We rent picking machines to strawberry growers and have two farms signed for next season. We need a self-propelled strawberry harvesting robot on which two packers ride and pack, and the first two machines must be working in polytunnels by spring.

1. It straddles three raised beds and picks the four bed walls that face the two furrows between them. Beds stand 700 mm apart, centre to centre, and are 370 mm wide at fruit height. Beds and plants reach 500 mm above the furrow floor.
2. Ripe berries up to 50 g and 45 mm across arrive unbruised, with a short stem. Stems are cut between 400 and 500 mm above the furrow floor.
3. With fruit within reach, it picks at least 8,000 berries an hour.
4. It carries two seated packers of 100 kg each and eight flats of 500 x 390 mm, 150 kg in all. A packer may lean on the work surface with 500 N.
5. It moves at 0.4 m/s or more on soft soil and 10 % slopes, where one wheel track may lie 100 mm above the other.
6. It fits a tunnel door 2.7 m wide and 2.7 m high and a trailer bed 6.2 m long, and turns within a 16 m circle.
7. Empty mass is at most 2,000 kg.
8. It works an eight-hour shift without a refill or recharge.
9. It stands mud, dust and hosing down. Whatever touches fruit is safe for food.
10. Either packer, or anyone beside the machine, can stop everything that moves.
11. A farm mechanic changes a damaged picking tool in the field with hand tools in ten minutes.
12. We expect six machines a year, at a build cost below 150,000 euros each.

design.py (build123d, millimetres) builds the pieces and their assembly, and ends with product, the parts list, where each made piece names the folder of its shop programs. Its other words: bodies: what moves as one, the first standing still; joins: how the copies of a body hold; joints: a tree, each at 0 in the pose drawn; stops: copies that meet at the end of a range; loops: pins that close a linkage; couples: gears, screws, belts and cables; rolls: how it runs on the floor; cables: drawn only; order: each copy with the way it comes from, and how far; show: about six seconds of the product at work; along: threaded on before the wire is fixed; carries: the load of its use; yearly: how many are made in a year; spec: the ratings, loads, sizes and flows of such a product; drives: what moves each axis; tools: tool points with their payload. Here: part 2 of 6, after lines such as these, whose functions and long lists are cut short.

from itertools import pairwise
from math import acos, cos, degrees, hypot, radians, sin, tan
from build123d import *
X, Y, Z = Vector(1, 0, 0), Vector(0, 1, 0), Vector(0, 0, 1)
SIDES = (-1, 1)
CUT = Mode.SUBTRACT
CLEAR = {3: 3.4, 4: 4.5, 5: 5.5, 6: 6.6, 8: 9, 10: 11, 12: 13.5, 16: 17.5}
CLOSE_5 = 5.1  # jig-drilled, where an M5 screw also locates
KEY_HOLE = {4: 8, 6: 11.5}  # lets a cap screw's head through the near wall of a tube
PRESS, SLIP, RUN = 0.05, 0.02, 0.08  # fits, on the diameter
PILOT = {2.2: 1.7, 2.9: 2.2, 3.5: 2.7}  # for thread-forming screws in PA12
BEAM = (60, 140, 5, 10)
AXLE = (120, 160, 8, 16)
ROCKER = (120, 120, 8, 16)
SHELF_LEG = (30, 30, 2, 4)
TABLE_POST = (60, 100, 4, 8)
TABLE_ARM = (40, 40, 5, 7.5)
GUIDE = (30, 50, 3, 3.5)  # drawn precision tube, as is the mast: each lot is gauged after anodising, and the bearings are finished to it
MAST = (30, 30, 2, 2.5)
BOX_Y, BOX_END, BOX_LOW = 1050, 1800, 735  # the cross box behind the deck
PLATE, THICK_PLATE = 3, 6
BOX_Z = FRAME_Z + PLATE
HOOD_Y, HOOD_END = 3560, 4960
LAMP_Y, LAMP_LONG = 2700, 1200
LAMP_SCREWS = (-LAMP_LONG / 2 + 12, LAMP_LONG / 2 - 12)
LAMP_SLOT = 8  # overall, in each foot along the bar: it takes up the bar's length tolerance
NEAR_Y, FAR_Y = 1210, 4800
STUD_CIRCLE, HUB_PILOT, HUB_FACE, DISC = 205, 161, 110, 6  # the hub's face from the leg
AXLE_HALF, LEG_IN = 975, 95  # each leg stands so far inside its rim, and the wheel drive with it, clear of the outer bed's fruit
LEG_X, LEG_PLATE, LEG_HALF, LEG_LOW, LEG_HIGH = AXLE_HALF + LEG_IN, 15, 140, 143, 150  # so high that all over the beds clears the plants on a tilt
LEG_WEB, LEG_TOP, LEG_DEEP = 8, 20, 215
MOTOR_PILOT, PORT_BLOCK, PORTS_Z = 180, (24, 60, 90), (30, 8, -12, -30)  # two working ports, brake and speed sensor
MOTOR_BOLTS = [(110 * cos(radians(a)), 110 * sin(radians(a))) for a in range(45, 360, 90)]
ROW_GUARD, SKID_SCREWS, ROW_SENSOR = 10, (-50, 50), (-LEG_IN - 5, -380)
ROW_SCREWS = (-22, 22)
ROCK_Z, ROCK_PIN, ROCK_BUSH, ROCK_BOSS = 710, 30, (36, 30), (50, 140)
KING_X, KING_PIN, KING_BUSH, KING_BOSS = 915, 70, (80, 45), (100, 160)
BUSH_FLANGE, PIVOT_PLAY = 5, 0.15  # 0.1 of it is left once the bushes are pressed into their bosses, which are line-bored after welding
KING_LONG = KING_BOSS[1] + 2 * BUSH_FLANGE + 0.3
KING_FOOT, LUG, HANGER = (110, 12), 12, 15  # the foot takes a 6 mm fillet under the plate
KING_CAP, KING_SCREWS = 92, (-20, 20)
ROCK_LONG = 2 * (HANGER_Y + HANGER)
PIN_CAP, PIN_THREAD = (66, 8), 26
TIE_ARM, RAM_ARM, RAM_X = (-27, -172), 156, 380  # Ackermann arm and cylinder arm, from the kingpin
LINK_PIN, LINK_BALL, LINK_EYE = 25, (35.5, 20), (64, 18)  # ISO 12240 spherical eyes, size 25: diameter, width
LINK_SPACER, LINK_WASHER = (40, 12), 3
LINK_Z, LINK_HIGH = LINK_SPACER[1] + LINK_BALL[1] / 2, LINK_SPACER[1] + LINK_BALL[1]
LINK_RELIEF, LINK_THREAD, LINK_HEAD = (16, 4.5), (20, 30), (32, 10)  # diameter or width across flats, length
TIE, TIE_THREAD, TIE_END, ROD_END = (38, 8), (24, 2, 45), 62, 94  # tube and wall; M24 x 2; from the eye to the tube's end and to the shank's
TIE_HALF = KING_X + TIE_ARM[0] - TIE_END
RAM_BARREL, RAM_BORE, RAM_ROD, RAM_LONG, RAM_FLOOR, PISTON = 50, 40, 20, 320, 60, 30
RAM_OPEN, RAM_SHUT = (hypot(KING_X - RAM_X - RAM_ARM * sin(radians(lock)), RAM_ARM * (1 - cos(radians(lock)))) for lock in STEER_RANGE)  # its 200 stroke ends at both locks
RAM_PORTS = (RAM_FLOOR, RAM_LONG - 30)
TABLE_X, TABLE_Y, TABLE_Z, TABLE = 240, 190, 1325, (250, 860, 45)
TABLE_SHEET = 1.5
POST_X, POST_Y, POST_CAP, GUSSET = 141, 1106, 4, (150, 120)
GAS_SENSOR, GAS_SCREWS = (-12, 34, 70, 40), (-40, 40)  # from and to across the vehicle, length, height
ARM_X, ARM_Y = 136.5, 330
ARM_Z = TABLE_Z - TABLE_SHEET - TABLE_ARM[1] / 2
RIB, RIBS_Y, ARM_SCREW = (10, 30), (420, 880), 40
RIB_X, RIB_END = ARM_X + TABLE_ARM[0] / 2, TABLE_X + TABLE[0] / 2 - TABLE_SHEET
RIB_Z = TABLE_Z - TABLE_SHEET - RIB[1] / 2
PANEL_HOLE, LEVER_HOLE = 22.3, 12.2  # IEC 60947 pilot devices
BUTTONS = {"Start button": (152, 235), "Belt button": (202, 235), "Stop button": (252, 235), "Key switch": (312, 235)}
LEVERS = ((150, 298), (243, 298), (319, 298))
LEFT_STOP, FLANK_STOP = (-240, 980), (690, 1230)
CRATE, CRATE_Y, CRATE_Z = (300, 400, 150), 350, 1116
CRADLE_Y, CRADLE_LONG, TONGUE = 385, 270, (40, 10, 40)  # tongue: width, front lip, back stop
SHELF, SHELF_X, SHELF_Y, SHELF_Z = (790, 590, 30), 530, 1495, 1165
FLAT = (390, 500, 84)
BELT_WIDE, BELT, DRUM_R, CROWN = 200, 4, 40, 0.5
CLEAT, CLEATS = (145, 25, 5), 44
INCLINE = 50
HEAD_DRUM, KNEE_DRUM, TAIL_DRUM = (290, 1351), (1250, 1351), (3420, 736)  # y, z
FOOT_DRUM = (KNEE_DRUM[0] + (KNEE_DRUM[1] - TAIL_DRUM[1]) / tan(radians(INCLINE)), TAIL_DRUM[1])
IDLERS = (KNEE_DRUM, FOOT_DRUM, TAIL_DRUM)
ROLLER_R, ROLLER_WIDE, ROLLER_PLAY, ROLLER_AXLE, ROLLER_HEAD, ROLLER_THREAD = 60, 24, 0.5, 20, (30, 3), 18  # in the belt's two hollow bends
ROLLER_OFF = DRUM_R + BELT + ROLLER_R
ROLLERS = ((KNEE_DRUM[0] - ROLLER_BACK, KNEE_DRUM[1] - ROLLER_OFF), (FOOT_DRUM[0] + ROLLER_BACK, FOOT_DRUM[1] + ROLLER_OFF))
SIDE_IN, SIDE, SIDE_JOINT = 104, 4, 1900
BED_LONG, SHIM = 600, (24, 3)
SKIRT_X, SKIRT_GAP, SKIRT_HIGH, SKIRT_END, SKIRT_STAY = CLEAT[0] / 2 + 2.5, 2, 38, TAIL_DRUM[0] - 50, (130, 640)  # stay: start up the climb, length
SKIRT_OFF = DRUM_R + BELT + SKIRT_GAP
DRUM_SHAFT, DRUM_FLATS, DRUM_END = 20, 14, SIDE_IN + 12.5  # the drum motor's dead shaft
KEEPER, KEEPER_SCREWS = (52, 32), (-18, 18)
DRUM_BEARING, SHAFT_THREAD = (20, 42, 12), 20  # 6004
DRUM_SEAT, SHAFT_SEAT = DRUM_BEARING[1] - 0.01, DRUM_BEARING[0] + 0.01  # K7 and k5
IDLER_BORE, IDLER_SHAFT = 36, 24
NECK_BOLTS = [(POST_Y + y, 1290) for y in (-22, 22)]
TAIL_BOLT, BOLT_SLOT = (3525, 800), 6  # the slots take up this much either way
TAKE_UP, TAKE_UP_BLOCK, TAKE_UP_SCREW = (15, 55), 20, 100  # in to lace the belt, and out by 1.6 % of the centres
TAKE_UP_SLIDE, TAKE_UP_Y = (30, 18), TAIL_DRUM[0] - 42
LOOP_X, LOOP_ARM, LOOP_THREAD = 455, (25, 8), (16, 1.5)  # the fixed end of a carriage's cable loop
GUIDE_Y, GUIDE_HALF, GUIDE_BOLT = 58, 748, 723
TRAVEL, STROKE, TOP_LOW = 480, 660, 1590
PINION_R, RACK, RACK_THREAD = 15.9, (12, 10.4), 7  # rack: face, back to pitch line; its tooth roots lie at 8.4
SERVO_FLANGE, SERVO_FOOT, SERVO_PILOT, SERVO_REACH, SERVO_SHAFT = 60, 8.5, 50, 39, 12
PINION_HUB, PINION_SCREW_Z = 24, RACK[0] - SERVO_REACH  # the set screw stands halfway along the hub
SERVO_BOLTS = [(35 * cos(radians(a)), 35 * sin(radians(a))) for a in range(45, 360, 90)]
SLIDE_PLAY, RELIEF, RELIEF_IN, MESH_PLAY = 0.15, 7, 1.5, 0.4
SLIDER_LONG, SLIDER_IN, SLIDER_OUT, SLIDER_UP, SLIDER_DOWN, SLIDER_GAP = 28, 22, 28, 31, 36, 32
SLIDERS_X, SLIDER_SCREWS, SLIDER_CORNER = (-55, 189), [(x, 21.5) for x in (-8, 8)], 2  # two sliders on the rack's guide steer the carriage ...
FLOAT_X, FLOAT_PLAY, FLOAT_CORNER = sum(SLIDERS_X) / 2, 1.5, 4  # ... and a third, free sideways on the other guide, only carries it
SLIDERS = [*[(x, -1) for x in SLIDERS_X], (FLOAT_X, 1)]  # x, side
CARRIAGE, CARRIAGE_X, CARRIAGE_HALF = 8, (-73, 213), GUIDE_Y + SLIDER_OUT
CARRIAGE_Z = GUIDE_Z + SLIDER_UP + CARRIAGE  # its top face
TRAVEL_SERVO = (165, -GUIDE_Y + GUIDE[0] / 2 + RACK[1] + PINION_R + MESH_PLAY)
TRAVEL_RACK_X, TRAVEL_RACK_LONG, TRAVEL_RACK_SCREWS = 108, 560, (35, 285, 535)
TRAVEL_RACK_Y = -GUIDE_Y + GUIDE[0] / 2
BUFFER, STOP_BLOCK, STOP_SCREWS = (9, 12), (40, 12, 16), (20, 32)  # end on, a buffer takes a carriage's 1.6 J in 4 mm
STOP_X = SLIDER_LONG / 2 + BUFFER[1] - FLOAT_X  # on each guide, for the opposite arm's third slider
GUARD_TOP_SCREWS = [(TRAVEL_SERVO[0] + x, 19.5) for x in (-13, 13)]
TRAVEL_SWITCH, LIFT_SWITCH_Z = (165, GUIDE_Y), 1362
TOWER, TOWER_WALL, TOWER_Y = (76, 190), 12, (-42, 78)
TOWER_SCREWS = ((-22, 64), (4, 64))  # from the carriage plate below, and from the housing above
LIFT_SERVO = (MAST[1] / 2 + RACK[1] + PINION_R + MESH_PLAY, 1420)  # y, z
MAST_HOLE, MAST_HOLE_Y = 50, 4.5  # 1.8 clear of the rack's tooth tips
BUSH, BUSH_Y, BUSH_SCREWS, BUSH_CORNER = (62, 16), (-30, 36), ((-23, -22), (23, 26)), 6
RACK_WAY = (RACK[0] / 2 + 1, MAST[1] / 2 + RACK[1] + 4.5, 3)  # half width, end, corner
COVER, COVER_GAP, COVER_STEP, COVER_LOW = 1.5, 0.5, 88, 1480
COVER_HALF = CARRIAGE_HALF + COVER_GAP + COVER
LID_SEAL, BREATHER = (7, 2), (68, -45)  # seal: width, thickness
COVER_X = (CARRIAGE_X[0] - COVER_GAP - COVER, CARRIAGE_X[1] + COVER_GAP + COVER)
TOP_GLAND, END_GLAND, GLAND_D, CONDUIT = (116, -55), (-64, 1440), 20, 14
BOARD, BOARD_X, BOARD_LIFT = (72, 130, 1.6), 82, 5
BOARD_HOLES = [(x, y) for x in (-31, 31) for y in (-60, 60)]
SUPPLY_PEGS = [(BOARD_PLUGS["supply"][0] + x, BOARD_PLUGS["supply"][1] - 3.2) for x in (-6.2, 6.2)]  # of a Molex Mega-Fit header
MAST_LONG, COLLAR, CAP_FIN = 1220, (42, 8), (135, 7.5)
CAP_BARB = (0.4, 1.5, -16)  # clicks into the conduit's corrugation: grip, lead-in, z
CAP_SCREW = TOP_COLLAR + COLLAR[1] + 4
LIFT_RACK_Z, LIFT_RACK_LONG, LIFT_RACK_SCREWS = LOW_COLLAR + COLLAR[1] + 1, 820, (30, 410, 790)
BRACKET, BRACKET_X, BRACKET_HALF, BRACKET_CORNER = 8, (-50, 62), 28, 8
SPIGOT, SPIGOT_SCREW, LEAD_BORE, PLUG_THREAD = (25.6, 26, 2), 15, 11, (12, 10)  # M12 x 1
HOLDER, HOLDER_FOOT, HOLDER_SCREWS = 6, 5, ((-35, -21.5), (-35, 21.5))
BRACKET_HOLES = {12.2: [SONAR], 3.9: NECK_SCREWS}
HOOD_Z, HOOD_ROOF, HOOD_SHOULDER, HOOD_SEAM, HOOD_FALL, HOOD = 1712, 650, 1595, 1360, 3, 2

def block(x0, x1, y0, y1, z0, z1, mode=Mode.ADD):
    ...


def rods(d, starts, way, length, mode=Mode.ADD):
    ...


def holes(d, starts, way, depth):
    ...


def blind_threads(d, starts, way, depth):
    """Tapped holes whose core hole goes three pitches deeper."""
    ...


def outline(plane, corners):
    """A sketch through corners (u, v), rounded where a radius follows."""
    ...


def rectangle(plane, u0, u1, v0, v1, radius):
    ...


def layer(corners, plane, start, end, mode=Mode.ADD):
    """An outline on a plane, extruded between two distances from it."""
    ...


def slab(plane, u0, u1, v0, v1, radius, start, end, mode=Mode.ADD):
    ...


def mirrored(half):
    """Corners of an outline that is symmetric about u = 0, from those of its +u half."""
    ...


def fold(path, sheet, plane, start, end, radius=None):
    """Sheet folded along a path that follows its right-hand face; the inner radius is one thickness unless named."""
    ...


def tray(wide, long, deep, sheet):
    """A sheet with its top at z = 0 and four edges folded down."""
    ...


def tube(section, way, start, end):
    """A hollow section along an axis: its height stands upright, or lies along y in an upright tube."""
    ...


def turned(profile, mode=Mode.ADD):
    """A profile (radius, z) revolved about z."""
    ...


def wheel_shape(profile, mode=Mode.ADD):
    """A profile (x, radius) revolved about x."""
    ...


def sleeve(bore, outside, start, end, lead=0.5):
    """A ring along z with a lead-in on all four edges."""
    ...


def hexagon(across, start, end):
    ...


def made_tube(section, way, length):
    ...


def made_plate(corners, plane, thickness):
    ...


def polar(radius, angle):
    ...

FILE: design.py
def make_wheel_motor():
    """Orbital motor with drain check valves and brake, on the planetary gearing's fixed spindle; its ports look along the row."""
    thick, wide, high = PORT_BLOCK
    with BuildPart() as motor:
        wheel_shape([(-LEG_IN, 0), (-LEG_IN, 85, 10), (-LEG_PLATE, 85), (-LEG_PLATE, MOTOR_PILOT / 2), (0, MOTOR_PILOT / 2), (0, 128), (26, 128), (26, 60), (80, 60), (80, 0)])
        holes(16, [(0, y, z) for y, z in MOTOR_BOLTS], X, 26)
        slab(Plane.YZ, -wide / 2, wide / 2, -high / 2, high / 2, 4, -LEG_IN - thick, -LEG_IN)
    return motor.part


def make_wheel_hub():
    """The gearing's ring and housing, on taper roller bearings."""
    pilot = HUB_PILOT / 2 - 0.15
    with BuildPart() as hub:
        wheel_shape([(80.5, 0), (80.5, 60.05), (27, 60.05), (27, 100), (HUB_FACE - 20, 100), (HUB_FACE - 20, 122), (HUB_FACE, 122), (HUB_FACE, pilot), (HUB_FACE + 14, pilot, 3), (HUB_FACE + 14, 0)])
        rods(18, [(HUB_FACE, *polar(STUD_CIRCLE / 2, 60 * k)) for k in range(6)], X, 25)
    return hub.part


def make_leg_plate():
    with BuildPart() as plate:
        layer(mirrored([(LEG_HALF, -LEG_LOW, 50), (LEG_HALF, LEG_HIGH)]), Plane.YZ, -LEG_PLATE, 0)
        holes(MOTOR_PILOT + 0.6, [(0, 0, 0)], -X, LEG_PLATE)
        holes(CLEAR[16], [(0, y, z) for y, z in MOTOR_BOLTS], -X, LEG_PLATE)
        blind_threads(8, [(-LEG_PLATE / 2, y, -LEG_LOW) for y in SKID_SCREWS], Z, 18)
    return plate.part


def make_leg_web():
    """Cut back to the wheel drive's outline below the deck's level."""
    return made_plate([(0, -80), (0, LEG_HIGH), (-130, LEG_HIGH), (-130, LEG_HIGH - 8), (LEG_PLATE - LEG_IN, LEG_HIGH - 40, 30), (-10, -80)], Plane.XZ, LEG_WEB)


def make_leg_top():
    return made_plate([(0, -LEG_HALF), (0, LEG_HALF), (-LEG_DEEP, LEG_HALF, 10), (-LEG_DEEP, -LEG_HALF, 10)], Plane.XY, LEG_TOP)


def make_steering_plate():
    """Tops a steered leg; its ears take the tie rod and the cylinder."""
    out, back, (tie_x, tie_y) = LEG_X - KING_X, LEG_X - KING_X - LEG_DEEP - 10, TIE_ARM
    with BuildPart() as plate:
        layer([(out, -LEG_HALF), (out, LEG_HALF), (40, RAM_ARM + 34, 40), (back, RAM_ARM + 34, 20), (back, -100, 30), (tie_x - 34, tie_y - 34, 22), (tie_x + 34, tie_y - 34, 22), (40, -LEG_HALF, 20)],
              Plane.XY, -LEG_TOP / 2, LEG_TOP / 2)
        holes(KING_PIN + 0.5, [(0, 0, -LEG_TOP / 2)], Z, LEG_TOP)
        holes(LINK_PIN, [(*TIE_ARM, -LEG_TOP / 2), (0, RAM_ARM, -LEG_TOP / 2)], Z, LEG_TOP)
    return plate.part


def make_row_guard():
    """A pointed skid ahead of the tyre; it parts the leaves and carries the row sensor."""
    half = ROW_GUARD / 2
    skid = [(-45, 80, 10), (-45, -470, 80), (40, -590, 150), (150, -660, 8), (165, -620, 15), (120, -520, 30), (10, -470, 25), (10, -130, 30)]  # from the axle's end
    with BuildPart() as guard:
        layer([(10, -80, 10), (10, 80, 10), *[(x - LEG_IN, *rest) for x, *rest in skid]], Plane.XY, -half, half)
        holes(CLEAR[8], [(-LEG_PLATE / 2, y, -half) for y in SKID_SCREWS], Z, ROW_GUARD)
        holes(4, [(ROW_SENSOR[0], ROW_SENSOR[1] + y, -half) for y in ROW_SCREWS], Z, ROW_GUARD)
    return guard.part


def make_row_sensor():
    with BuildPart() as sensor:
        slab(Plane.XY, -15, 15, -29, 29, 3, 0, 24)
        rods(18, [(-15, 0, 12)], -X, 6)
        holes(CLEAR[4], [(0, y, 0) for y in ROW_SCREWS], Z, 24)
    return sensor.part


# ================================================================ Rocking axle and steering


def make_rocker():
    half = KING_X - KING_BOSS[0] / 2 - 1
    with BuildPart() as rocker:
        tube(ROCKER, X, -half, half)
        holes(ROCK_BOSS[0], [(0, -ROCKER[0] / 2, 0)], Y, ROCKER[0])
        holes(20, [(0, 0, -ROCKER[1] / 2)], Z, ROCKER[2])  # for the grease gun
    return rocker.part


def make_rocker_lug():
    with BuildPart() as lug:
        layer([(-170, -42, 8), (-75, -42), (-40, -66, 20), (66, -66, 60), (66, 66, 60), (-40, 66, 20), (-75, 42), (-170, 42, 8)], Plane.XY, -LUG / 2, LUG / 2)
        holes(KING_BOSS[0] + 0.2, [(0, 0, -LUG / 2)], Z, LUG)
    return lug.part


def make_ram_lug():
    with BuildPart() as lug:
        layer(mirrored([(55, ROCKER[0] / 2 - RAM_ARM), (32, -25, 30), (32, 32, 28)]), Plane.XY, 0, LEG_TOP)
        holes(LINK_PIN, [(0, 0, 0)], Z, LEG_TOP)
    return lug.part


def make_king_boss():
    with BuildPart() as boss:
        sleeve(KING_BUSH[0], KING_BOSS[0], 0, KING_BOSS[1], 1)
        holes(6, [(0, 0, KING_BOSS[1] / 2)], Y, KING_BOSS[0] / 2)
    return boss.part


def make_grease_nipple():
    with BuildPart() as nipple:
        hexagon(7, 0, 3)
        turned([(0, -6), (3, -6), (3, 0), (2.2, 0), (2.2, 6), (3.2, 8), (2.2, 10.5), (0, 10.5)])
    return nipple.part


def make_rock_boss():
    """Grease fills the room between its bushes."""
    with BuildPart() as boss:
        sleeve(ROCK_BUSH[0], ROCK_BOSS[0] - 0.2, 0, ROCK_BOSS[1], 1)
        holes(6, [(0, 0, ROCK_BOSS[1] / 2)], Y, ROCK_BOSS[0] / 2)
    return boss.part


def make_bush(pin, outside, long, flange, thick):
    """A flanged bush, its collar above z = 0."""
    a, b = pin / 2, (outside + PRESS) / 2
    with BuildPart() as bush:
        turned([(a, 0.5 - long), (a + 0.5, -long), (b - 0.5, -long), (b, 1 - long), (b, 0), (flange / 2, 0), (flange / 2, thick), (a + 1, thick), (a, thick - 1)])
    return bush.part


def make_king_bush():
    return make_bush(KING_PIN, *KING_BUSH, KING_BOSS[0] - 4, BUSH_FLANGE)


def make_rock_bush():
    return make_bush(ROCK_PIN, *ROCK_BUSH, ROCK_BOSS[0], BUSH_FLANGE)


def make_kingpin():
    """A wheel's weight, pull and side load bend it with at most 3100 N m: 93 MPa in the pin, 77 MPa in the weld round its foot."""
    r, foot, low = (KING_PIN - PIVOT_PLAY) / 2, KING_FOOT[0] / 2, -LEG_TOP - KING_FOOT[1]
    with BuildPart() as pin:
        turned([(0, low), (foot - 1, low), (foot, low + 1), (foot, -LEG_TOP), (r, -LEG_TOP), (r, KING_LONG - 1), (r - 1, KING_LONG), (0, KING_LONG)])
        blind_threads(10, [(0, y, KING_LONG) for y in KING_SCREWS], -Z, 21)
    return pin.part


def make_king_cap():
    """Turns with the kingpin, so it has two screws."""
    with BuildPart() as cap:
        rods(KING_CAP, [(0, 0, 0)], Z, PIN_CAP[1])
        holes(CLEAR[10], [(0, y, 0) for y in KING_SCREWS], Z, PIN_CAP[1])
    return cap.part


def make_rock_pin():
    r, long = (ROCK_PIN - PIVOT_PLAY) / 2, ROCK_LONG - 0.5
    with BuildPart() as pin:
        turned([(0, -8), (19, -8), (20, -7), (20, 0), (r, 0), (r, long - 1), (r - 1, long), (0, long)])
        blind_threads(12, [(0, 0, long)], -Z, PIN_THREAD)
    return pin.part


def make_pin_cap():
    with BuildPart() as cap:
        Cylinder(PIN_CAP[0] / 2, PIN_CAP[1], align=(Align.CENTER, Align.CENTER, Align.MIN))
        holes(CLEAR[12], [(0, 0, 0)], Z, PIN_CAP[1])
    return cap.part


def make_tie_rod():
    """The rod ends set its length, and so the toe."""
    (outside, wall), (d, _, deep) = TIE, TIE_THREAD
    with BuildPart() as rod:
        rods(outside, [(-TIE_HALF, 0, 0)], X, 2 * TIE_HALF)
        holes(outside - 2 * wall, [(-TIE_HALF, 0, 0)], X, 2 * TIE_HALF)
        for side in SIDES:
            holes(d, [(side * TIE_HALF, 0, 0)], -X * side, deep)
    return rod.part


def spherical_eye():
    """Adds the eye about z, and hollows it for its ball."""
    Cylinder(LINK_EYE[0] / 2, LINK_EYE[1])
    Sphere(LINK_BALL[0] / 2 + 0.04, mode=CUT)


def make_link_ball():
    with BuildPart() as ball:
        Sphere(LINK_BALL[0] / 2)
        Cylinder(LINK_BALL[0], LINK_BALL[1], mode=Mode.INTERSECT)
        Cylinder(LINK_PIN / 2, LINK_BALL[1], mode=CUT)
    return ball.part


def make_rod_end():
    with BuildPart() as end:
        rods(TIE_THREAD[0], [(-ROD_END, 0, 0)], X, ROD_END - 26)
        spherical_eye()
    return end.part


def make_link_spacer():
    """Tapers to the ball's face, so that the eye can tilt."""
    (outside, high), bore = LINK_SPACER, (LINK_PIN + 0.2) / 2
    with BuildPart() as spacer:
        turned([(bore, 0.5), (bore + 0.5, 0), (outside / 2, 0), (outside / 2, high - 5), (outside / 2 - 5, high), (bore + 0.2, high), (bore, high - 0.2)])
    return spacer.part


def make_link_pin():
    """Fitted bolt, plain through ball, spacer and plate. Drawn to 50 kN, ball and spacer carry the ram's 330 N m without lifting; alone the shank would see 220 MPa."""
    (neck, relief), (d, long), (across, high) = LINK_RELIEF, LINK_THREAD, LINK_HEAD
    r, seat = (LINK_PIN - RUN / 2) / 2, LEG_TOP - 2
    end = -seat - relief - long
    with BuildPart() as pin:
        turned([(0, end), (neck / 2, end), (d / 2, end + 2), (d / 2, end + long), (neck / 2, end + long), (neck / 2, -seat), (r - 1, -seat), (r, 1 - seat), (r, LINK_HIGH), (0, LINK_HIGH)])
        hexagon(across, LINK_HIGH, LINK_HIGH + high)
    return pin.part


def make_ram_barrel():
    with BuildPart() as barrel:
        rods(RAM_BARREL, [(42, 0, 0)], X, RAM_LONG - 42)
        block(24, 46, -18, 18, -LINK_EYE[1] / 2, LINK_EYE[1] / 2)
        spherical_eye()
        rods(18, [(x, 20, 0) for x in RAM_PORTS], Y, 18)
        holes(RAM_BORE, [(RAM_FLOOR, 0, 0)], X, RAM_OPEN - RAM_SHUT + PISTON)
        holes(RAM_ROD, [(RAM_FLOOR, 0, 0)], X, RAM_LONG)
    return barrel.part


def make_ram_rod():
    with BuildPart() as rod:
        rods(RAM_BORE - 0.1, [(RAM_FLOOR - RAM_SHUT, 0, 0)], X, PISTON)
        rods(RAM_ROD - 0.1, [(-26, 0, 0)], -X, RAM_SHUT - RAM_FLOOR - PISTON - 26)
        spherical_eye()
    return rod.part


# ================================================================ Packing tables and shelves


def make_table_post():
    """The conveyor's neck is screwed to its inner wall through key holes in the outer one."""
    wide = TABLE_POST[0]
    with BuildPart() as post:
        tube(TABLE_POST, Z, 0, TABLE_Z - POST_CAP - BOX_Z)
        holes(CLEAR[6], [(-wide / 2, y - POST_Y, z - BOX_Z) for y, z in NECK_BOLTS], X, TABLE_POST[2])
        holes(KEY_HOLE[6], [(wide / 2, y - POST_Y, z - BOX_Z) for y, z in NECK_BOLTS], -X, TABLE_POST[2])
    return post.part


def make_post_cap():
    """Shuts the post, takes the pull of the table arm's top wall, and carries a gas sensor."""
    wide, deep, _, corner = TABLE_POST
    with BuildPart() as cap:
        slab(Plane.XY, -wide / 2, wide / 2, -deep / 2, deep / 2, corner, -POST_CAP / 2, POST_CAP / 2)
        holes(4, [(0, y, POST_CAP / 2) for y in GAS_SCREWS], -Z, POST_CAP)
    return cap.part


def make_gas_sensor():
    near, far, long, high = GAS_SENSOR
    with BuildPart() as sensor:
        slab(Plane.XY, near, far, -46, 46, 6, 0, 4)
        slab(Plane.XY, near, far, -long / 2, long / 2, 4, 0, high)
        holes(CLEAR[4], [(0, y, 0) for y in GAS_SCREWS], Z, 4)
    return sensor.part


def make_post_web():
    """Inside the cross box: it leads the post's moment into the axle tube."""
    front, back, low = BOX_Y + PLATE - POST_Y, NEAR_Y + AXLE[0] / 2 - AXLE[3] - POST_Y, -BEAM[1]
    return made_plate([(front, low), (back, low), (back, 0), (front + 10, 0), (front, -10)], Plane.YZ, THICK_PLATE)


def make_table_gusset():
    long, high = GUSSET
    return made_plate([(0, 0), (-long, 0), (-long, -10), (-10, -high), (0, -high)], Plane.YZ, THICK_PLATE)


def make_table_arm():
    with BuildPart() as arm:
        tube(TABLE_ARM, Y, 0, POST_Y - TABLE_POST[1] / 2 - ARM_Y)
        holes(5, [(-TABLE_ARM[0] / 2, y + ARM_SCREW - ARM_Y, 0) for y in RIBS_Y], X, TABLE_ARM[2])
    return arm.part


def make_table_rib():
    long = RIB_END - RIB_X
    with BuildPart() as rib:
        block(0, long, -RIB[0] / 2, RIB[0] / 2, -RIB[1] / 2, RIB[1] / 2)
        chamfer(rib.edges().filter_by(Axis.Y).group_by(Axis.X)[-1], 3)
        blind_threads(5, [(long, 0, 0)], -X, 12)
    return rib.part


def make_table(side, openings):
    wide, long, deep = TABLE
    middle = TABLE_Y + long / 2
    with BuildPart() as table:
        tray(wide, long, deep, TABLE_SHEET)
        arm = side * (ARM_X - TABLE_X)
        block(arm - 23, arm + 23, long / 2 - 2 * TABLE_SHEET, long / 2, -deep, 0, CUT)  # the table arm leaves here
        holes(CLEAR[5], [(side * wide / 2, y - middle, RIB_Z - TABLE_Z) for y in RIBS_Y], -X * side, TABLE_SHEET)
        holes(CLEAR[5], [(-side * wide / 2, y + ARM_SCREW - middle, ARM_Z - TABLE_Z) for y in RIBS_Y], X * side, TABLE_SHEET)
        for d, places in openings:
            holes(d, [(x - side * TABLE_X, y - middle, 0) for x, y in places], -Z, TABLE_SHEET)
    return table.part


def make_left_table():
    return make_table(-1, [(PANEL_HOLE, [LEFT_STOP])])


def make_right_table():
    return make_table(1, [(PANEL_HOLE, BUTTONS.values()), (LEVER_HOLE, LEVERS)])


def make_button(head, high):
    """Pilot device for a 22.3 hole; z = 0 is the panel's face."""
    with BuildPart() as button:
        turned([(0, -34), (10, -34), (10, -14), (11, -14), (11, 0), (14.5, 0), (14.5, 4), (head / 2, 4.5), (head / 2, high, 3), (0, high)])
    return button.part


def make_button_nut():
    with BuildPart() as nut:
        sleeve(22, 30, 0, 6)
    return nut.part


def make_lever():
    with BuildPart() as lever:
        turned([(0, -24), (5, -24), (5, -12), (6, -12), (6, 0), (10, 0), (10, 6, 2), (3, 14), (3, 38), (5.5, 42), (5.5, 54, 4), (0, 54)])
    return lever.part


def make_cradle():
    """Hangs under the table arms; the crate is lifted over its tongue's lip and stands against the back stop."""
    x, deep = CRATE[0] / 2 + 1 + HOOD, ARM_Z - TABLE_ARM[1] / 2 + 0.2 - CRATE_Z
    (wide, lip, stop), (front, back) = TONGUE, (CRATE_Y - CRADLE_Y + end * (CRATE[1] / 2 + 1 + HOOD) for end in SIDES)
    with BuildPart() as cradle:
        fold([(-x, deep), (-x, -HOOD), (x, -HOOD), (x, deep)], HOOD, Plane.XZ, -CRADLE_LONG / 2, CRADLE_LONG / 2)
        slab(Plane.YZ, 25 - CRADLE_LONG / 2, CRADLE_LONG / 2 - 25, 20, deep - 25, 8, -x, x, CUT)
        fold([(front, lip), (front, -HOOD), (back, -HOOD), (back, stop)], HOOD, Plane.YZ, -wide / 2, wide / 2)
    return cradle.part


def make_crate():
    """400 x 300 stacking crate: slots under the rim, one half of each end pierced, the other plain."""
    x, y, high = CRATE[0] / 2, CRATE[1] / 2, CRATE[2]
    with BuildPart() as crate:
        slab(Plane.XY, 8 - x, x - 8, 8 - y, y - 8, 6, 0, high)
        for z, thick in ((3, 5), (108, 3), (high - 7, 7)):
            slab(Plane.XY, -x, x, -y, y, 10, z, z + thick)
        for u in (-x + 6, -118, 0, 118, x - 6):
            block(u - 1.5, u + 1.5, -y + 1, y - 1, 3, high - 1)
        for v in (-150, -50, 50, 150):
            block(-x + 1, x - 1, v - 1.5, v + 1.5, 3, high - 1)
        for u in (-59, 59):
            block(u - 1.5, u + 1.5, -y + 1, y - 1, 110, high - 1)
        for z in (38, 73):
            block(-x + 6, 0, -y + 2, y - 2, z, z + 2.5)
            block(118, x - 6, -y + 2, y - 2, z, z + 2.5)
        slab(Plane.XY, 11 - x, x - 11, 11 - y, y - 11, 3, 3, high, CUT)
        with BuildSketch(Plane.XZ):
            with Locations((0, 126)), GridLocations(59, 1, 4, 1):
                Rectangle(42, 17)
            with Locations((-59, 57)), GridLocations(14, 17.5, 8, 6):
                Rectangle(7, 7)
        extrude(amount=y, both=True, mode=CUT)
    return crate.part


def make_punnet_tray():
    with BuildPart() as tray_:
        slab(Plane.XY, -60, 60, -80, 80, 8, 0, 24)
        extrude(rectangle(Plane.XY.offset(24), -72, 72, -95, 95, 10), 40, dir=Z, taper=-6)
        slab(Plane.XY, -82, 82, -105, 105, 12, 64, 68)
        extrude(rectangle(Plane.XY.offset(27), -70, 70, -93, 93, 8), 41, dir=Z, taper=-6, mode=CUT)
    return tray_.part


def make_shelf():
    with BuildPart() as shelf:
        tray(*SHELF, HOOD)
    return shelf.part


def make_shelf_leg():
    return made_tube(SHELF_LEG, Z, SHELF_Z - HOOD - BOX_Z)


def make_flat():
    """Cardboard flat; its tabs enter the notches of the one above."""
    x, y, high = FLAT[0] / 2, FLAT[1] / 2, FLAT[2]
    with BuildPart() as flat:
        block(-x, x, -y, y, 0, high)
        layer(mirrored([(38, high), (28, high + 12)]), Plane.XZ, -y, y)
        block(5 - x, x - 5, 7 - y, y - 7, 4, high + 12, CUT)
        for end in SIDES:
            layer(mirrored([(42, 0), (31, 20)]), Plane.XZ, end * (y - 4) - 4, end * (y - 4) + 4, CUT)
        slab(Plane.YZ, -110, 110, 30, 52, 8, -x, x, CUT)
    return flat.part


# ================================================================ Conveyor: sides and belt are drawn in the vehicle's y and z


def make_neck_side():
    (head_y, top), (knee_y, _), (foot_y, low) = HEAD_DRUM, KNEE_DRUM, FOOT_DRUM
    rise, slot = tan(radians(INCLINE)), DRUM_FLATS / 2 + 0.25
    with BuildPart() as side:
        layer([(head_y - 100, top - 56, 4), (POST_Y - 220, top - 56, 100), (POST_Y - 70, top - 140, 60), (knee_y + 140 / rise - 110, top - 140, 60), (foot_y - 55, low - 50, 60),
               (SIDE_JOINT, low - 50), (SIDE_JOINT, low + 79), (foot_y + 90, low + 135, 40), (foot_y + 110 - 135 / rise, low + 135, 10), (knee_y + 110 - 42 / rise, top + 42, 60),
               (head_y - 20, top + 42, 25), (head_y - 50, top - 22, 10), (head_y - 100, top - 22, 4)], Plane.YZ, -SIDE / 2, SIDE / 2)
        holes(CLEAR[8], [(-SIDE / 2, y, z) for y, z in (KNEE_DRUM, FOOT_DRUM, *ROLLERS)], X, SIDE)
        with BuildSketch(Plane.YZ), Locations(*NECK_BOLTS):
            SlotCenterToCenter(2 * BOLT_SLOT, CLEAR[6])
        extrude(amount=SIDE / 2, both=True, mode=CUT)
        holes(4, [(-SIDE / 2, head_y + y, top) for y in KEEPER_SCREWS], X, SIDE)
        slab(Plane.YZ, head_y - slot, head_y + slot, top - DRUM_SHAFT / 2, top + 60, 2, -SIDE, SIDE, CUT)
        for y in RIBS_Y:  # a key reaches the table's inner screws through these
            slab(Plane.YZ, y + ARM_SCREW - 8, y + ARM_SCREW + 8, ARM_Z - 90, ARM_Z + 8, 7, -SIDE, SIDE, CUT)
    return side.part


def make_drum_keeper():
    """Holds the drum motor's shaft down in its slot, and takes its torque with it."""
    y, z, slot = KEEPER[0] / 2, KEEPER[1] / 2, DRUM_FLATS / 2 + 0.25
    with BuildPart() as keeper:
        slab(Plane.YZ, -y, y, -z, z, 6, -SIDE / 2, SIDE / 2)
        slab(Plane.YZ, -slot, slot, -DRUM_SHAFT / 2 - 0.25, DRUM_SHAFT / 2 + 0.25, 2, -SIDE, SIDE, CUT)
        holes(CLEAR[4], [(-SIDE / 2, u, 0) for u in KEEPER_SCREWS], X, SIDE)
    return keeper.part


def make_trough_side():
    low = TAIL_DRUM[1]
    with BuildPart() as side:
        with BuildSketch(Plane.YZ):
            add(outline(Plane.XY, [(SIDE_JOINT, low - 50), (HOOD_Y - 10, low - 50, 20), (HOOD_Y - 10, low + 79, 5), (SIDE_JOINT, low + 79)]))
            with Locations((TAIL_DRUM[0] + (TAKE_UP[1] - TAKE_UP[0]) / 2, low)):
                SlotCenterToCenter(sum(TAKE_UP), CLEAR[8], mode=CUT)
            with Locations(TAIL_BOLT):
                SlotCenterToCenter(2 * BOLT_SLOT, CLEAR[6], mode=CUT)
        extrude(amount=SIDE / 2, both=True)
    return side.part


def make_trough_skirt():
    """Roofs the belt's edge and leads the falling berries between the cleats' ends."""
    half = (SKIRT_END - SIDE_JOINT) / 2
    with BuildPart() as skirt:
        fold([(SKIRT_X + HOOD, 0), (SKIRT_X + HOOD, 18), (SIDE_IN, 30)], HOOD, Plane.XZ, -half, half)
    return skirt.part


def make_neck_skirt():
    """Follows the belt round the foot and up the climb, and walls the roller's nip off from the fruit."""
    (foot_y, low), top = FOOT_DRUM, KNEE_DRUM[1] + 42
    foot = lambda off: (foot_y + off * tan(radians(INCLINE / 2)), low + off)
    crest = lambda off: (foot(off)[0] - (top - low - off) / tan(radians(INCLINE)), top)
    under, over = SKIRT_OFF, SKIRT_OFF + SKIRT_HIGH
    return made_plate([(SIDE_JOINT, low + under), (SIDE_JOINT, low + over, 10), (*foot(over), ROLLER_OFF - over), (*crest(over), 10), (*crest(under), 3), (*foot(under), ROLLER_OFF - under)],
                      Plane.YZ, PLATE)


def make_skirt_stay():
    """Holds the neck skirt and roofs the lane behind it."""
    half = (SIDE_IN - SKIRT_X - PLATE) / 2
    with BuildPart() as stay:
        block(-half, half, -SKIRT_STAY[1], 0, -PLATE, 0)
    return stay.part


def make_shim():
    """Fills the fitting gap between conveyor and frame; its thickness is picked at assembly."""
    half, slot = SHIM[0] / 2, CLEAR[6] / 2
    return made_plate(mirrored([(half, half, 3), (half, -half, 3), (slot, -half), (slot, slot, 3)]), Plane.XY, SHIM[1])


def make_belt_bed():
    """Carries the loaded strand and holds the two sides apart."""
    with BuildPart() as bed:
        block(-SIDE_IN, SIDE_IN, -BED_LONG / 2, BED_LONG / 2, -PLATE, 0)
    return bed.part


def make_head_bar():
    with BuildPart() as bar:
        block(-SIDE_IN, SIDE_IN, 0, SIDE, 0, 24)
    return bar.part


def make_tail_lug():
    with BuildPart() as lug:
        layer([(-20, -14, 8), (HOOD_Y - TAIL_BOLT[0], 0), (HOOD_Y - TAIL_BOLT[0], 90), (-20, 25, 8)], Plane.YZ, -THICK_PLATE / 2, THICK_PLATE / 2)
        holes(CLEAR[6], [(-THICK_PLATE / 2, 0, 0)], X, THICK_PLATE)
    return lug.part


def belt_face(radius):
    """All that lies within radius of the drums' line, with both hollow bends eased round the edge rollers."""
    with BuildSketch(Plane.YZ) as face:
        with BuildLine():
            Polyline(HEAD_DRUM, *IDLERS)
            offset(amount=radius)
        make_face()
        fillet([face.vertices().sort_by_distance((*roller, 0))[0] for roller in ROLLERS], ROLLER_OFF - radius)
    return face.sketch


def make_belt():
    wide, high, thick = CLEAT
    outside = belt_face(DRUM_R + BELT)
    path = outside.face().outer_wire()
    nose = path.param_at_point((0, HEAD_DRUM[0] - DRUM_R - BELT, HEAD_DRUM[1]))
    steps = [(nose + k / CLEATS) % 1 for k in range(CLEATS)]
    with BuildPart() as belt:
        extrude(outside, BELT_WIDE / 2, both=True)
        with Locations(*[Plane(path @ step, x_dir=X, z_dir=X.cross(path % step)) for step in steps]):
            Box(wide, thick, 2 * high)
        extrude(belt_face(DRUM_R), BELT_WIDE / 2, both=True, mode=CUT)
    return belt.part


def make_drum_motor():
    """Stator and gearing on a dead shaft with two flats at each end; its lead leaves the right end."""
    r = DRUM_SHAFT / 2
    with BuildPart() as stator:
        turned([(0, -DRUM_END), (r, -DRUM_END), (r, -85), (34, -85), (34, 85), (r, 85), (r, DRUM_END), (0, DRUM_END)])
        with Locations(*[(u * (DRUM_FLATS + r) / 2, 0, end * (SIDE_IN + DRUM_END) / 2) for u in SIDES for end in SIDES]):
            Box(r, DRUM_SHAFT, DRUM_END - SIDE_IN, mode=CUT)
    return stator.part


def make_drum_shell():
    half, r = BELT_WIDE / 2 + 1, DRUM_SHAFT / 2 + 0.03
    with BuildPart() as shell:
        turned([(r, -half), (DRUM_R - CROWN, -half), (DRUM_R, -half / 2), (DRUM_R, half / 2), (DRUM_R - CROWN, half), (r, half), (r, 85.3), (35, 85.3), (35, -85.3), (r, -85.3)])
    return shell.part


def make_idler():
    """Crowned to track the belt; seats two 6004 bearings."""
    half, seat = BELT_WIDE / 2 + 1, DRUM_SEAT / 2
    end = [(IDLER_BORE / 2, half - 14), (seat, half - 14), (seat, half - 0.5), (seat + 0.5, half), (DRUM_R - CROWN - 1, half), (DRUM_R - CROWN, half - 1), (DRUM_R, BELT_WIDE / 4)]
    with BuildPart() as idler:
        turned([*end, *[(r, -z) for r, z in reversed(end)]])
    return idler.part


def make_idler_shaft():
    r, shoulder = SHAFT_SEAT / 2, BELT_WIDE / 2 - 13
    end = [(IDLER_SHAFT / 2, shoulder), (r, shoulder), (r, SIDE_IN - 0.5), (r - 0.5, SIDE_IN), (0, SIDE_IN)]
    with BuildPart() as shaft:
        turned([*end, *[(a, -z) for a, z in reversed(end)]])
        for side in SIDES:
            blind_threads(8, [(0, 0, side * SIDE_IN)], -Z * side, SHAFT_THREAD)
    return shaft.part


def make_edge_roller():
    """Rolls on the belt's edge and holds it in a hollow bend; z = 0 is the side plate."""
    bore, recess = (ROLLER_AXLE + 0.1) / 2, ROLLER_HEAD[0] / 2 + 0.5
    near, far = ROLLER_PLAY, ROLLER_PLAY + ROLLER_WIDE
    floor = far - ROLLER_HEAD[1] - 0.3
    with BuildPart() as roller:
        turned([(bore, near + 0.5), (bore + 0.5, near), (ROLLER_R - 1, near), (ROLLER_R, near + 1), (ROLLER_R, far - 1), (ROLLER_R - 1, far), (recess, far), (recess, floor),
                (bore + 0.5, floor), (bore, floor - 0.5)])
    return roller.part


def make_roller_axle():
    r, head, end = (ROLLER_AXLE - RUN / 2) / 2, ROLLER_HEAD[0] / 2, ROLLER_PLAY + ROLLER_WIDE
    with BuildPart() as axle:
        turned([(0, 0), (r - 0.5, 0), (r, 0.5), (r, end - ROLLER_HEAD[1]), (head, end - ROLLER_HEAD[1]), (head, end - 0.5), (head - 0.5, end), (0, end)])
        blind_threads(8, [(0, 0, 0)], Z, ROLLER_THREAD)
    return axle.part


def make_take_up_block():
    half = TAKE_UP_BLOCK / 2
    with BuildPart() as nut:
        Box(TAKE_UP_BLOCK, TAKE_UP_BLOCK, TAKE_UP_BLOCK)
        holes(8, [(0, -half, 0)], Y, TAKE_UP_BLOCK)
    return nut.part


def make_take_up_slide():
    with BuildPart() as slide:
        sleeve(CLEAR[8], TAKE_UP_SLIDE[0], 0, TAKE_UP_SLIDE[1])
    return slide.part


def make_lamp():
    with BuildPart() as lamp:
        block(0, 4, -LAMP_LONG / 2, LAMP_LONG / 2, -15, 15)
        layer([(4, -15), (16, -15), (30, 4), (30, 15), (4, 15)], Plane.XZ, 30 - LAMP_LONG / 2, LAMP_LONG / 2 - 30)
        with BuildSketch(Plane.YZ), Locations(*[(y, 0) for y in LAMP_SCREWS]):
            SlotOverall(LAMP_SLOT, CLEAR[5])
        extrude(amount=4, mode=CUT)
    return lamp.part

# ================================================================ Arm: housing


def make_guide():
    """Spans the bay; its +y face carries the rack and the other arm's stop, and a hole in its top is that arm's home mark."""
    wide, high, wall, _ = GUIDE
    screws = [TRAVEL_RACK_X + x for x in TRAVEL_RACK_SCREWS] + [STOP_X + x for x in STOP_SCREWS]
    with BuildPart() as guide:
        tube(GUIDE, X, -GUIDE_HALF, GUIDE_HALF)
        holes(CLEAR[6], [(side * GUIDE_BOLT, 0, -high / 2) for side in SIDES], Z, wall)
        holes(KEY_HOLE[6], [(side * GUIDE_BOLT, 0, high / 2) for side in SIDES], -Z, wall)
        holes(16, [(10 - TRAVEL - TRAVEL_SWITCH[0], 0, high / 2)], -Z, wall)
        holes(CLEAR[4], [(x, wide / 2, 0) for x in screws], -Y, wall)
        holes(KEY_HOLE[4], [(x, -wide / 2, 0) for x in screws], Y, wall)
    return guide.part


def make_stop_block():
    """Low enough for the open sliders to pass over it."""
    long, deep, high = STOP_BLOCK
    with BuildPart() as stop:
        block(0, long, 0, deep, -high / 2, high / 2)
        holes(4, [(x, 0, 0) for x in STOP_SCREWS], Y, deep)
        blind_threads(4, [(0, deep / 2, 0)], X, 9)
    return stop.part


def make_travel_rack():
    with BuildPart() as rack:
        block(0, TRAVEL_RACK_LONG, 0, RACK[1], -RACK[0] / 2, RACK[0] / 2)
        holes(4, [(x, 0, 0) for x in TRAVEL_RACK_SCREWS], Y, RACK_THREAD)
    return rack.part


def make_lift_rack():
    with BuildPart() as rack:
        block(-RACK[0] / 2, RACK[0] / 2, 0, RACK[1], 0, LIFT_RACK_LONG)
        holes(4, [(0, 0, z) for z in LIFT_RACK_SCREWS], Y, RACK_THREAD)
    return rack.part


def make_pinion():
    """Slides onto the servo's shaft and key, and a set screw holds it."""
    low, bore, hub = -SERVO_REACH - RACK[0] / 2, (SERVO_SHAFT + SLIP) / 2, PINION_HUB / 2
    with BuildPart() as pinion:
        turned([(bore, low), (PINION_R, low), (PINION_R, low + RACK[0]), (hub, low + RACK[0]), (hub, low + 24), (bore, low + 24)])
        block(-2, 2, 0, 7.8, low, low + 24, CUT)
        holes(4, [(0, 0, PINION_SCREW_Z)], X, PINION_HUB)
    return pinion.part


def make_pinion_guard():
    """Hangs under the carriage plate and keeps fingers out of the nip at the rack."""
    (x, y), floor = TRAVEL_SERVO, -SERVO_REACH - RACK[0] / 2 - 3
    with BuildPart() as guard:
        rods(44, [(x, y, floor - 3)], Z, 3 - floor - CARRIAGE)
        slab(Plane.XY, x - 19, x + 19, y, 26, 4, -CARRIAGE - 14, -CARRIAGE)
        slab(Plane.XY, x - 13, x + 13, TRAVEL_RACK_Y + 3, y, 3, floor - 3, floor)
        holes(39, [(x, y, floor)], Z, -floor)
        block(x - 22, x + 22, TRAVEL_RACK_Y, TRAVEL_RACK_Y + RACK[1] + 4.5, floor, 0, CUT)
        holes(PILOT[3.5], [(u, v, -CARRIAGE) for u, v in GUARD_TOP_SCREWS], -Z, 14)
    return guard.part


def make_servo(brake):
    """60 flange, 50 pilot, four M5 on 70: planetary head, motor, brake if any, and encoder."""
    half, end = SERVO_FLANGE / 2, 122 + brake
    with BuildPart() as servo:
        slab(Plane.XY, -half, half, -half, half, 4, 0, SERVO_FOOT)
        turned([(0, -3), (SERVO_PILOT / 2 - 0.05, -3), (SERVO_PILOT / 2 - 0.05, 0), (27, 0), (27, 50), (25, 50), (25, 122), (26, 122), (26, end + 2), (22, end + 2), (22, end + 20, 3), (0, end + 20)])
        block(-9, 9, -34, -20, 92, 114)  # socket
        holes(SERVO_SHAFT + 0.06, [(0, 0, -3)], Z, 20)
        holes(CLEAR[5], [(x, y, 0) for x, y in SERVO_BOLTS], Z, SERVO_FOOT)
    return servo.part


def make_servo_shaft():
    low = -SERVO_REACH - RACK[0] / 2
    with BuildPart() as shaft:
        rods(SERVO_SHAFT, [(0, 0, low)], Z, 16.8 - low)
        block(-2, 2, 0, 7.5, low + 2, low + 22)
    return shaft.part


def make_slider():
    """A dry bearing round the guide, with a drilled relief in each corner; open toward -y, where the rack passes."""
    half, u, v = SLIDER_LONG / 2, GUIDE[0] / 2 + SLIDE_PLAY, GUIDE[1] / 2 + SLIDE_PLAY
    with BuildPart() as slider:
        slab(Plane.YZ, -SLIDER_IN, SLIDER_OUT, -SLIDER_DOWN, SLIDER_UP, SLIDER_CORNER, -half, half)
        block(-half, half, -u, u, -v, v, CUT)
        holes(RELIEF, [(-half, a * (u - RELIEF_IN), b * (v - RELIEF_IN)) for a in SIDES for b in SIDES], X, SLIDER_LONG)
        block(-half, half, -SLIDER_IN, 0, -SLIDER_GAP / 2, SLIDER_GAP / 2, CUT)
        blind_threads(5, [(x, y, SLIDER_UP) for x, y in SLIDER_SCREWS], -Z, 19)
    return slider.part


def make_floating_slider():
    """Bears above and below only, so the two guides needn't be parallel or level; its inner wall meets the stop."""
    half, u, v = SLIDER_LONG / 2, GUIDE[0] / 2 + FLOAT_PLAY, GUIDE[1] / 2 + SLIDE_PLAY
    with BuildPart() as slider:
        slab(Plane.YZ, -SLIDER_OUT, SLIDER_OUT, -SLIDER_DOWN, SLIDER_UP, SLIDER_CORNER, -half, half)
        slab(Plane.YZ, -u, u, -v, v, FLOAT_CORNER, -half, half, CUT)
        blind_threads(5, [(x, y, SLIDER_UP) for x, y in SLIDER_SCREWS], -Z, 19)
    return slider.part


def make_mast_bush():
    """Follows the mast all round, and so wipes it; what runs down the rack drips out below, on the far side of the tower's web from the board."""
    (wide, high), u = BUSH, MAST[0] / 2 + SLIDE_PLAY
    with BuildPart() as bush:
        slab(Plane.XY, -wide / 2, wide / 2, *BUSH_Y, BUSH_CORNER, -high / 2, high / 2)
        slab(Plane.XY, -u, u, -u, u, MAST[3] + SLIDE_PLAY, -high / 2, high / 2, CUT)
        slab(Plane.XY, -RACK_WAY[0], RACK_WAY[0], 0, *RACK_WAY[1:], -high / 2, high / 2, CUT)
        holes(CLOSE_5, [(x, y, -high / 2) for x, y in BUSH_SCREWS], Z, high)
    return bush.part


def make_carriage_plate():
    def through(d, places):
        holes(d, [(x, y, 0) for x, y in places], -Z, CARRIAGE)

    with BuildPart() as plate:
        slab(Plane.XY, *CARRIAGE_X, -CARRIAGE_HALF, CARRIAGE_HALF, 3, -CARRIAGE, 0)
        through(MAST_HOLE, [(0, MAST_HOLE_Y)])
        through(SERVO_PILOT, [TRAVEL_SERVO])
        through(5, [(TRAVEL_SERVO[0] + x, TRAVEL_SERVO[1] + y) for x, y in SERVO_BOLTS])
        through(CLOSE_5, [(at + x, side * (GUIDE_Y + y)) for at, side in SLIDERS for x, y in SLIDER_SCREWS])
        through(CLEAR[5], BUSH_SCREWS + TOWER_SCREWS)
        through(3, [(BOARD_X + x, y) for x, y in BOARD_HOLES])
        through(12, [TRAVEL_SWITCH])
        through(3.9, GUARD_TOP_SCREWS)
    return plate.part


def make_tower():
    """A length of channel: its flanges carry the mast's bushes, its web the lift servo."""
    deep, high = TOWER
    servo_y, servo_z = LIFT_SERVO[0], LIFT_SERVO[1] - CARRIAGE_Z
    with BuildPart() as tower:
        block(SERVO_REACH - deep, SERVO_REACH, *TOWER_Y, 0, high)
        block(SERVO_REACH - deep, SERVO_REACH - TOWER_WALL, *TOWER_Y, TOWER_WALL, high - TOWER_WALL, CUT)
        holes(MAST_HOLE, [(0, MAST_HOLE_Y, 0)], Z, high)
        holes(5, [(x, y, 0) for x, y in BUSH_SCREWS + TOWER_SCREWS], Z, high)
        holes(SERVO_PILOT, [(SERVO_REACH, servo_y, servo_z)], -X, TOWER_WALL)
        holes(5, [(SERVO_REACH, servo_y + y, servo_z + z) for y, z in SERVO_BOLTS], -X, TOWER_WALL)
        holes(8, [(SERVO_REACH, 0, LIFT_SWITCH_Z - CARRIAGE_Z)], -X, TOWER_WALL)
    return tower.part


def housing_line():
    """Outer end, stepped top and inner end; z = 0 is the carriage plate's top."""
    (inner, outer), high, low, step = COVER_X, TOWER[1] + COVER, COVER_LOW - CARRIAGE_Z, COVER_STEP + COVER
    return [(outer, -CARRIAGE), (outer, low), (step, low), (step, high), (inner, high), (inner, -CARRIAGE)]


def make_arm_cover():
    """Front or back of the housing."""
    first, *corners, last = housing_line()
    return made_plate([first, *[(x, z, COVER * k) for (x, z), k in zip(corners, (2, 1, 2, 2))], last], Plane.XZ, COVER)


def make_arm_lid():
    """Both ends and the top of the housing, welded between its covers. After two screws the housing slides up the mast and bares motors and board."""
    high, low = TOWER[1] + COVER, COVER_LOW - CARRIAGE_Z
    with BuildPart() as lid:
        fold(housing_line(), COVER, Plane.XZ, COVER - COVER_HALF, COVER_HALF - COVER)
        slab(Plane.XY, -BUSH[0] / 2 - 1, BUSH[0] / 2 + 1, BUSH_Y[0] - 1, BUSH_Y[1] + 1, BUSH_CORNER + 1, high - COVER, high, CUT)
        holes(CLEAR[5], [(x, y, high) for x, y in TOWER_SCREWS], -Z, COVER)
        holes(12.4, [(*BREATHER, high)], -Z, COVER)
        holes(GLAND_D + 0.4, [(*TOP_GLAND, low)], -Z, COVER)
        holes(GLAND_D + 0.4, [(COVER_X[1], END_GLAND[0], END_GLAND[1] - CARRIAGE_Z)], -X, COVER)
    return lid.part


def make_lid_seal():
    """Glued on the lid; its edge grips the upper bush."""
    (wide, thick), x = LID_SEAL, BUSH[0] / 2
    with BuildPart() as seal:
        slab(Plane.XY, -x - wide, x + wide, BUSH_Y[0] - wide, BUSH_Y[1] + wide, BUSH_CORNER + wide, 0, thick)
        slab(Plane.XY, 0.2 - x, x - 0.2, BUSH_Y[0] + 0.2, BUSH_Y[1] - 0.2, BUSH_CORNER - 0.2, 0, thick, CUT)
    return seal.part


def make_breather():
    """A capped membrane vent on an M12 x 1 neck."""
    with BuildPart() as breather:
        hexagon(24, 0, 6)
        turned([(0, -10), (6, -10), (6, 0), (9, 0), (9, 9), (17, 9), (17, 19, 7), (0, 19)])
    return breather.part


def make_gland():
    """M20 x 1.5 conduit gland."""
    with BuildPart() as gland:
        hexagon(24, 0, 6)
        turned([(0, -9), (GLAND_D / 2, -9), (GLAND_D / 2, 0), (11, 0), (11, 20, 3), (0, 20)])
        holes(CONDUIT + 0.4, [(0, 0, -9)], Z, 29)
    return gland.part


def make_gland_nut():
    with BuildPart() as nut:
        hexagon(24, 0, 5)
        holes(GLAND_D, [(0, 0, 0)], Z, 5)
    return nut.part


def make_loop_plug():
    """Sealed elbow plug on an M16 bulkhead socket; a resistor in the socket tells the board its station."""
    with BuildPart() as plug:
        rods(LOOP_THREAD[0], [(0, 0, -14)], Z, 14)
        turned([(0, 0), (11, 0), (11, 44, 6), (0, 44)])
        rods(18, [(0, 0, 30)], X, 30)
    return plug.part


def make_bus_end():
    """Terminating plug on an M12 bulkhead socket."""
    with BuildPart() as plug:
        rods(12, [(0, 0, -14)], Z, 14)
        turned([(0, 0), (8, 0), (8, 36, 4), (0, 36)])
    return plug.part


def make_home_switch():
    """Inductive, M12 x 1, set 1.5 off the guide by its lock nut; z = 0 is the face that it is screwed into."""
    with BuildPart() as switch:
        rods(12, [(0, 0, -12.5)], Z, 32)
        hexagon(17, 0, 4)
    return switch.part


def make_mast_switch():
    with BuildPart() as switch:
        rods(8, [(0, 0, MAST[0] / 2 + 1 - SERVO_REACH)], Z, 42)
        hexagon(13, 0, 4)
    return switch.part


def make_buffer():
    with BuildPart() as buffer:
        turned([(0, -7), (2, -7), (2, 0), (BUFFER[0] / 2, 0), (BUFFER[0] / 2, BUFFER[1]), (0, BUFFER[1])])
    return buffer.part


def make_arm_board():
    wide, long, thick = BOARD
    with BuildPart() as board:
        block(-wide / 2, wide / 2, -long / 2, long / 2, 0, thick)
        holes(3.2, [(x, y, 0) for x, y in BOARD_HOLES], Z, thick)
        holes(3, [(x, y, 0) for x, y in SUPPLY_PEGS], Z, thick)
    return board.part


def make_board_frame():
    """Lifts the board clear of the carriage plate."""
    x, y = BOARD[0] / 2, BOARD[1] / 2
    with BuildPart() as frame:
        slab(Plane.XY, -x - 3, x + 3, -y - 3, y + 3, 4, 0, BOARD_LIFT)
        layer(mirrored([(x - 11, 2 - y, 1), (x - 11, 11 - y, 4), (x - 2, 11 - y, 1), (x - 2, y - 11, 1), (x - 11, y - 11, 4), (x - 11, y - 2, 1)]), Plane.XY, 0, BOARD_LIFT, CUT)
        holes(CLEAR[4], [(u, v, 0) for u, v in BOARD_HOLES], Z, BOARD_LIFT)
    return frame.part


# ================================================================ Arm: mast


def make_mast():
    half, wall = MAST[0] / 2, MAST[2]
    screws = [LIFT_RACK_Z + z for z in LIFT_RACK_SCREWS]
    with BuildPart() as mast:
        tube(MAST, Z, 0, MAST_LONG)
        holes(CLEAR[4], [(0, half, z) for z in screws], -Y, wall)
        holes(KEY_HOLE[4], [(0, -half, z) for z in screws], Y, wall)
        holes(CLEAR[4], [(0, -half, SPIGOT_SCREW)], Y, MAST[1])
        holes(CLEAR[4], [(half, 0, CAP_SCREW)], -X, wall)
        holes(KEY_HOLE[4], [(half, 0, LIFT_SWITCH_Z - (TOP_LOW + STROKE - MAST_LONG) + 10)], -X, wall)  # home mark
    return mast.part


def make_collar():
    outside, thick = COLLAR
    with BuildPart() as collar:
        slab(Plane.XY, -outside / 2, outside / 2, -outside / 2, outside / 2, 6, 0, thick)
        slab(Plane.XY, -MAST[0] / 2, MAST[0] / 2, -MAST[1] / 2, MAST[1] / 2, MAST[3], 0, thick, CUT)
    return collar.part


def make_mast_cap():
    """Grips the conduit's end and keeps it upright with a fin; its screw's head backs the upper collar."""
    half, plug, screw = MAST[0] / 2, MAST[0] / 2 - MAST[2] - 0.25, CAP_SCREW - MAST_LONG
    socket, (grip, lead, barb) = (CONDUIT + 0.4) / 2, CAP_BARB
    with BuildPart() as cap:
        slab(Plane.XY, -half, half, -half, half, MAST[3], 0, 4)
        slab(Plane.XY, -plug, plug, -plug, plug, 2, screw - 8, 0)
        chamfer(cap.faces().sort_by(Axis.Z)[0].edges(), 1)
        slab(Plane.XZ, 2 - half, half - 2, 0, CAP_FIN[0], 2, -half, CAP_FIN[1] - half)
        rods(16, [(0, half - CAP_FIN[1], CAP_FIN[0] - 22)], -Y, 2)
        holes(2 * socket, [(0, 0, 4)], -Z, 30)
        turned([(socket, barb), (socket, barb + lead), (CONDUIT / 2 - grip, barb)])
        holes(LEAD_BORE, [(0, 0, 0)], -Z, 8 - screw)
        holes(PILOT[3.5], [(plug, 0, screw)], -X, 2 * plug)
    return cap.part


# ================================================================ Arm: picking head


def make_head_bracket():
    half, high, corner = SPIGOT[0] / 2, *SPIGOT[1:]
    with BuildPart() as bracket:
        slab(Plane.XY, *BRACKET_X, -BRACKET_HALF, BRACKET_HALF, BRACKET_CORNER, -BRACKET, 0)
        slab(Plane.XY, -half, half, -half, half, corner, 0, high)
        chamfer(bracket.faces().sort_by(Axis.Z)[-1].edges(), 0.5)
        holes(LEAD_BORE, [(0, 0, high)], -Z, high + BRACKET)
        holes(PLUG_THREAD[0], [(0, 0, high)], -Z, PLUG_THREAD[1])
        for d, places in BRACKET_HOLES.items():
            holes(d, [(x, y, 0) for x, y in places], -Z, BRACKET)
        holes(4, [(0, -half, SPIGOT_SCREW)], Y, 2 * half)
        holes(4, [(x, y, 0) for x, y in HOLDER_SCREWS], -Z, BRACKET)
    return bracket.part


def make_head_plug():
    """Straight plug on an M12 bulkhead socket; it lies inside the mast, and comes out with the head to be undone."""
    with BuildPart() as plug:
        rods(PLUG_THREAD[0], [(0, 0, 0)], -Z, PLUG_THREAD[1] - 2)
        hexagon(16, 0, 4)
        turned([(0, 4), (7.5, 4), (7.5, 34), (4.5, 44), (0, 44)])
    return plug.part
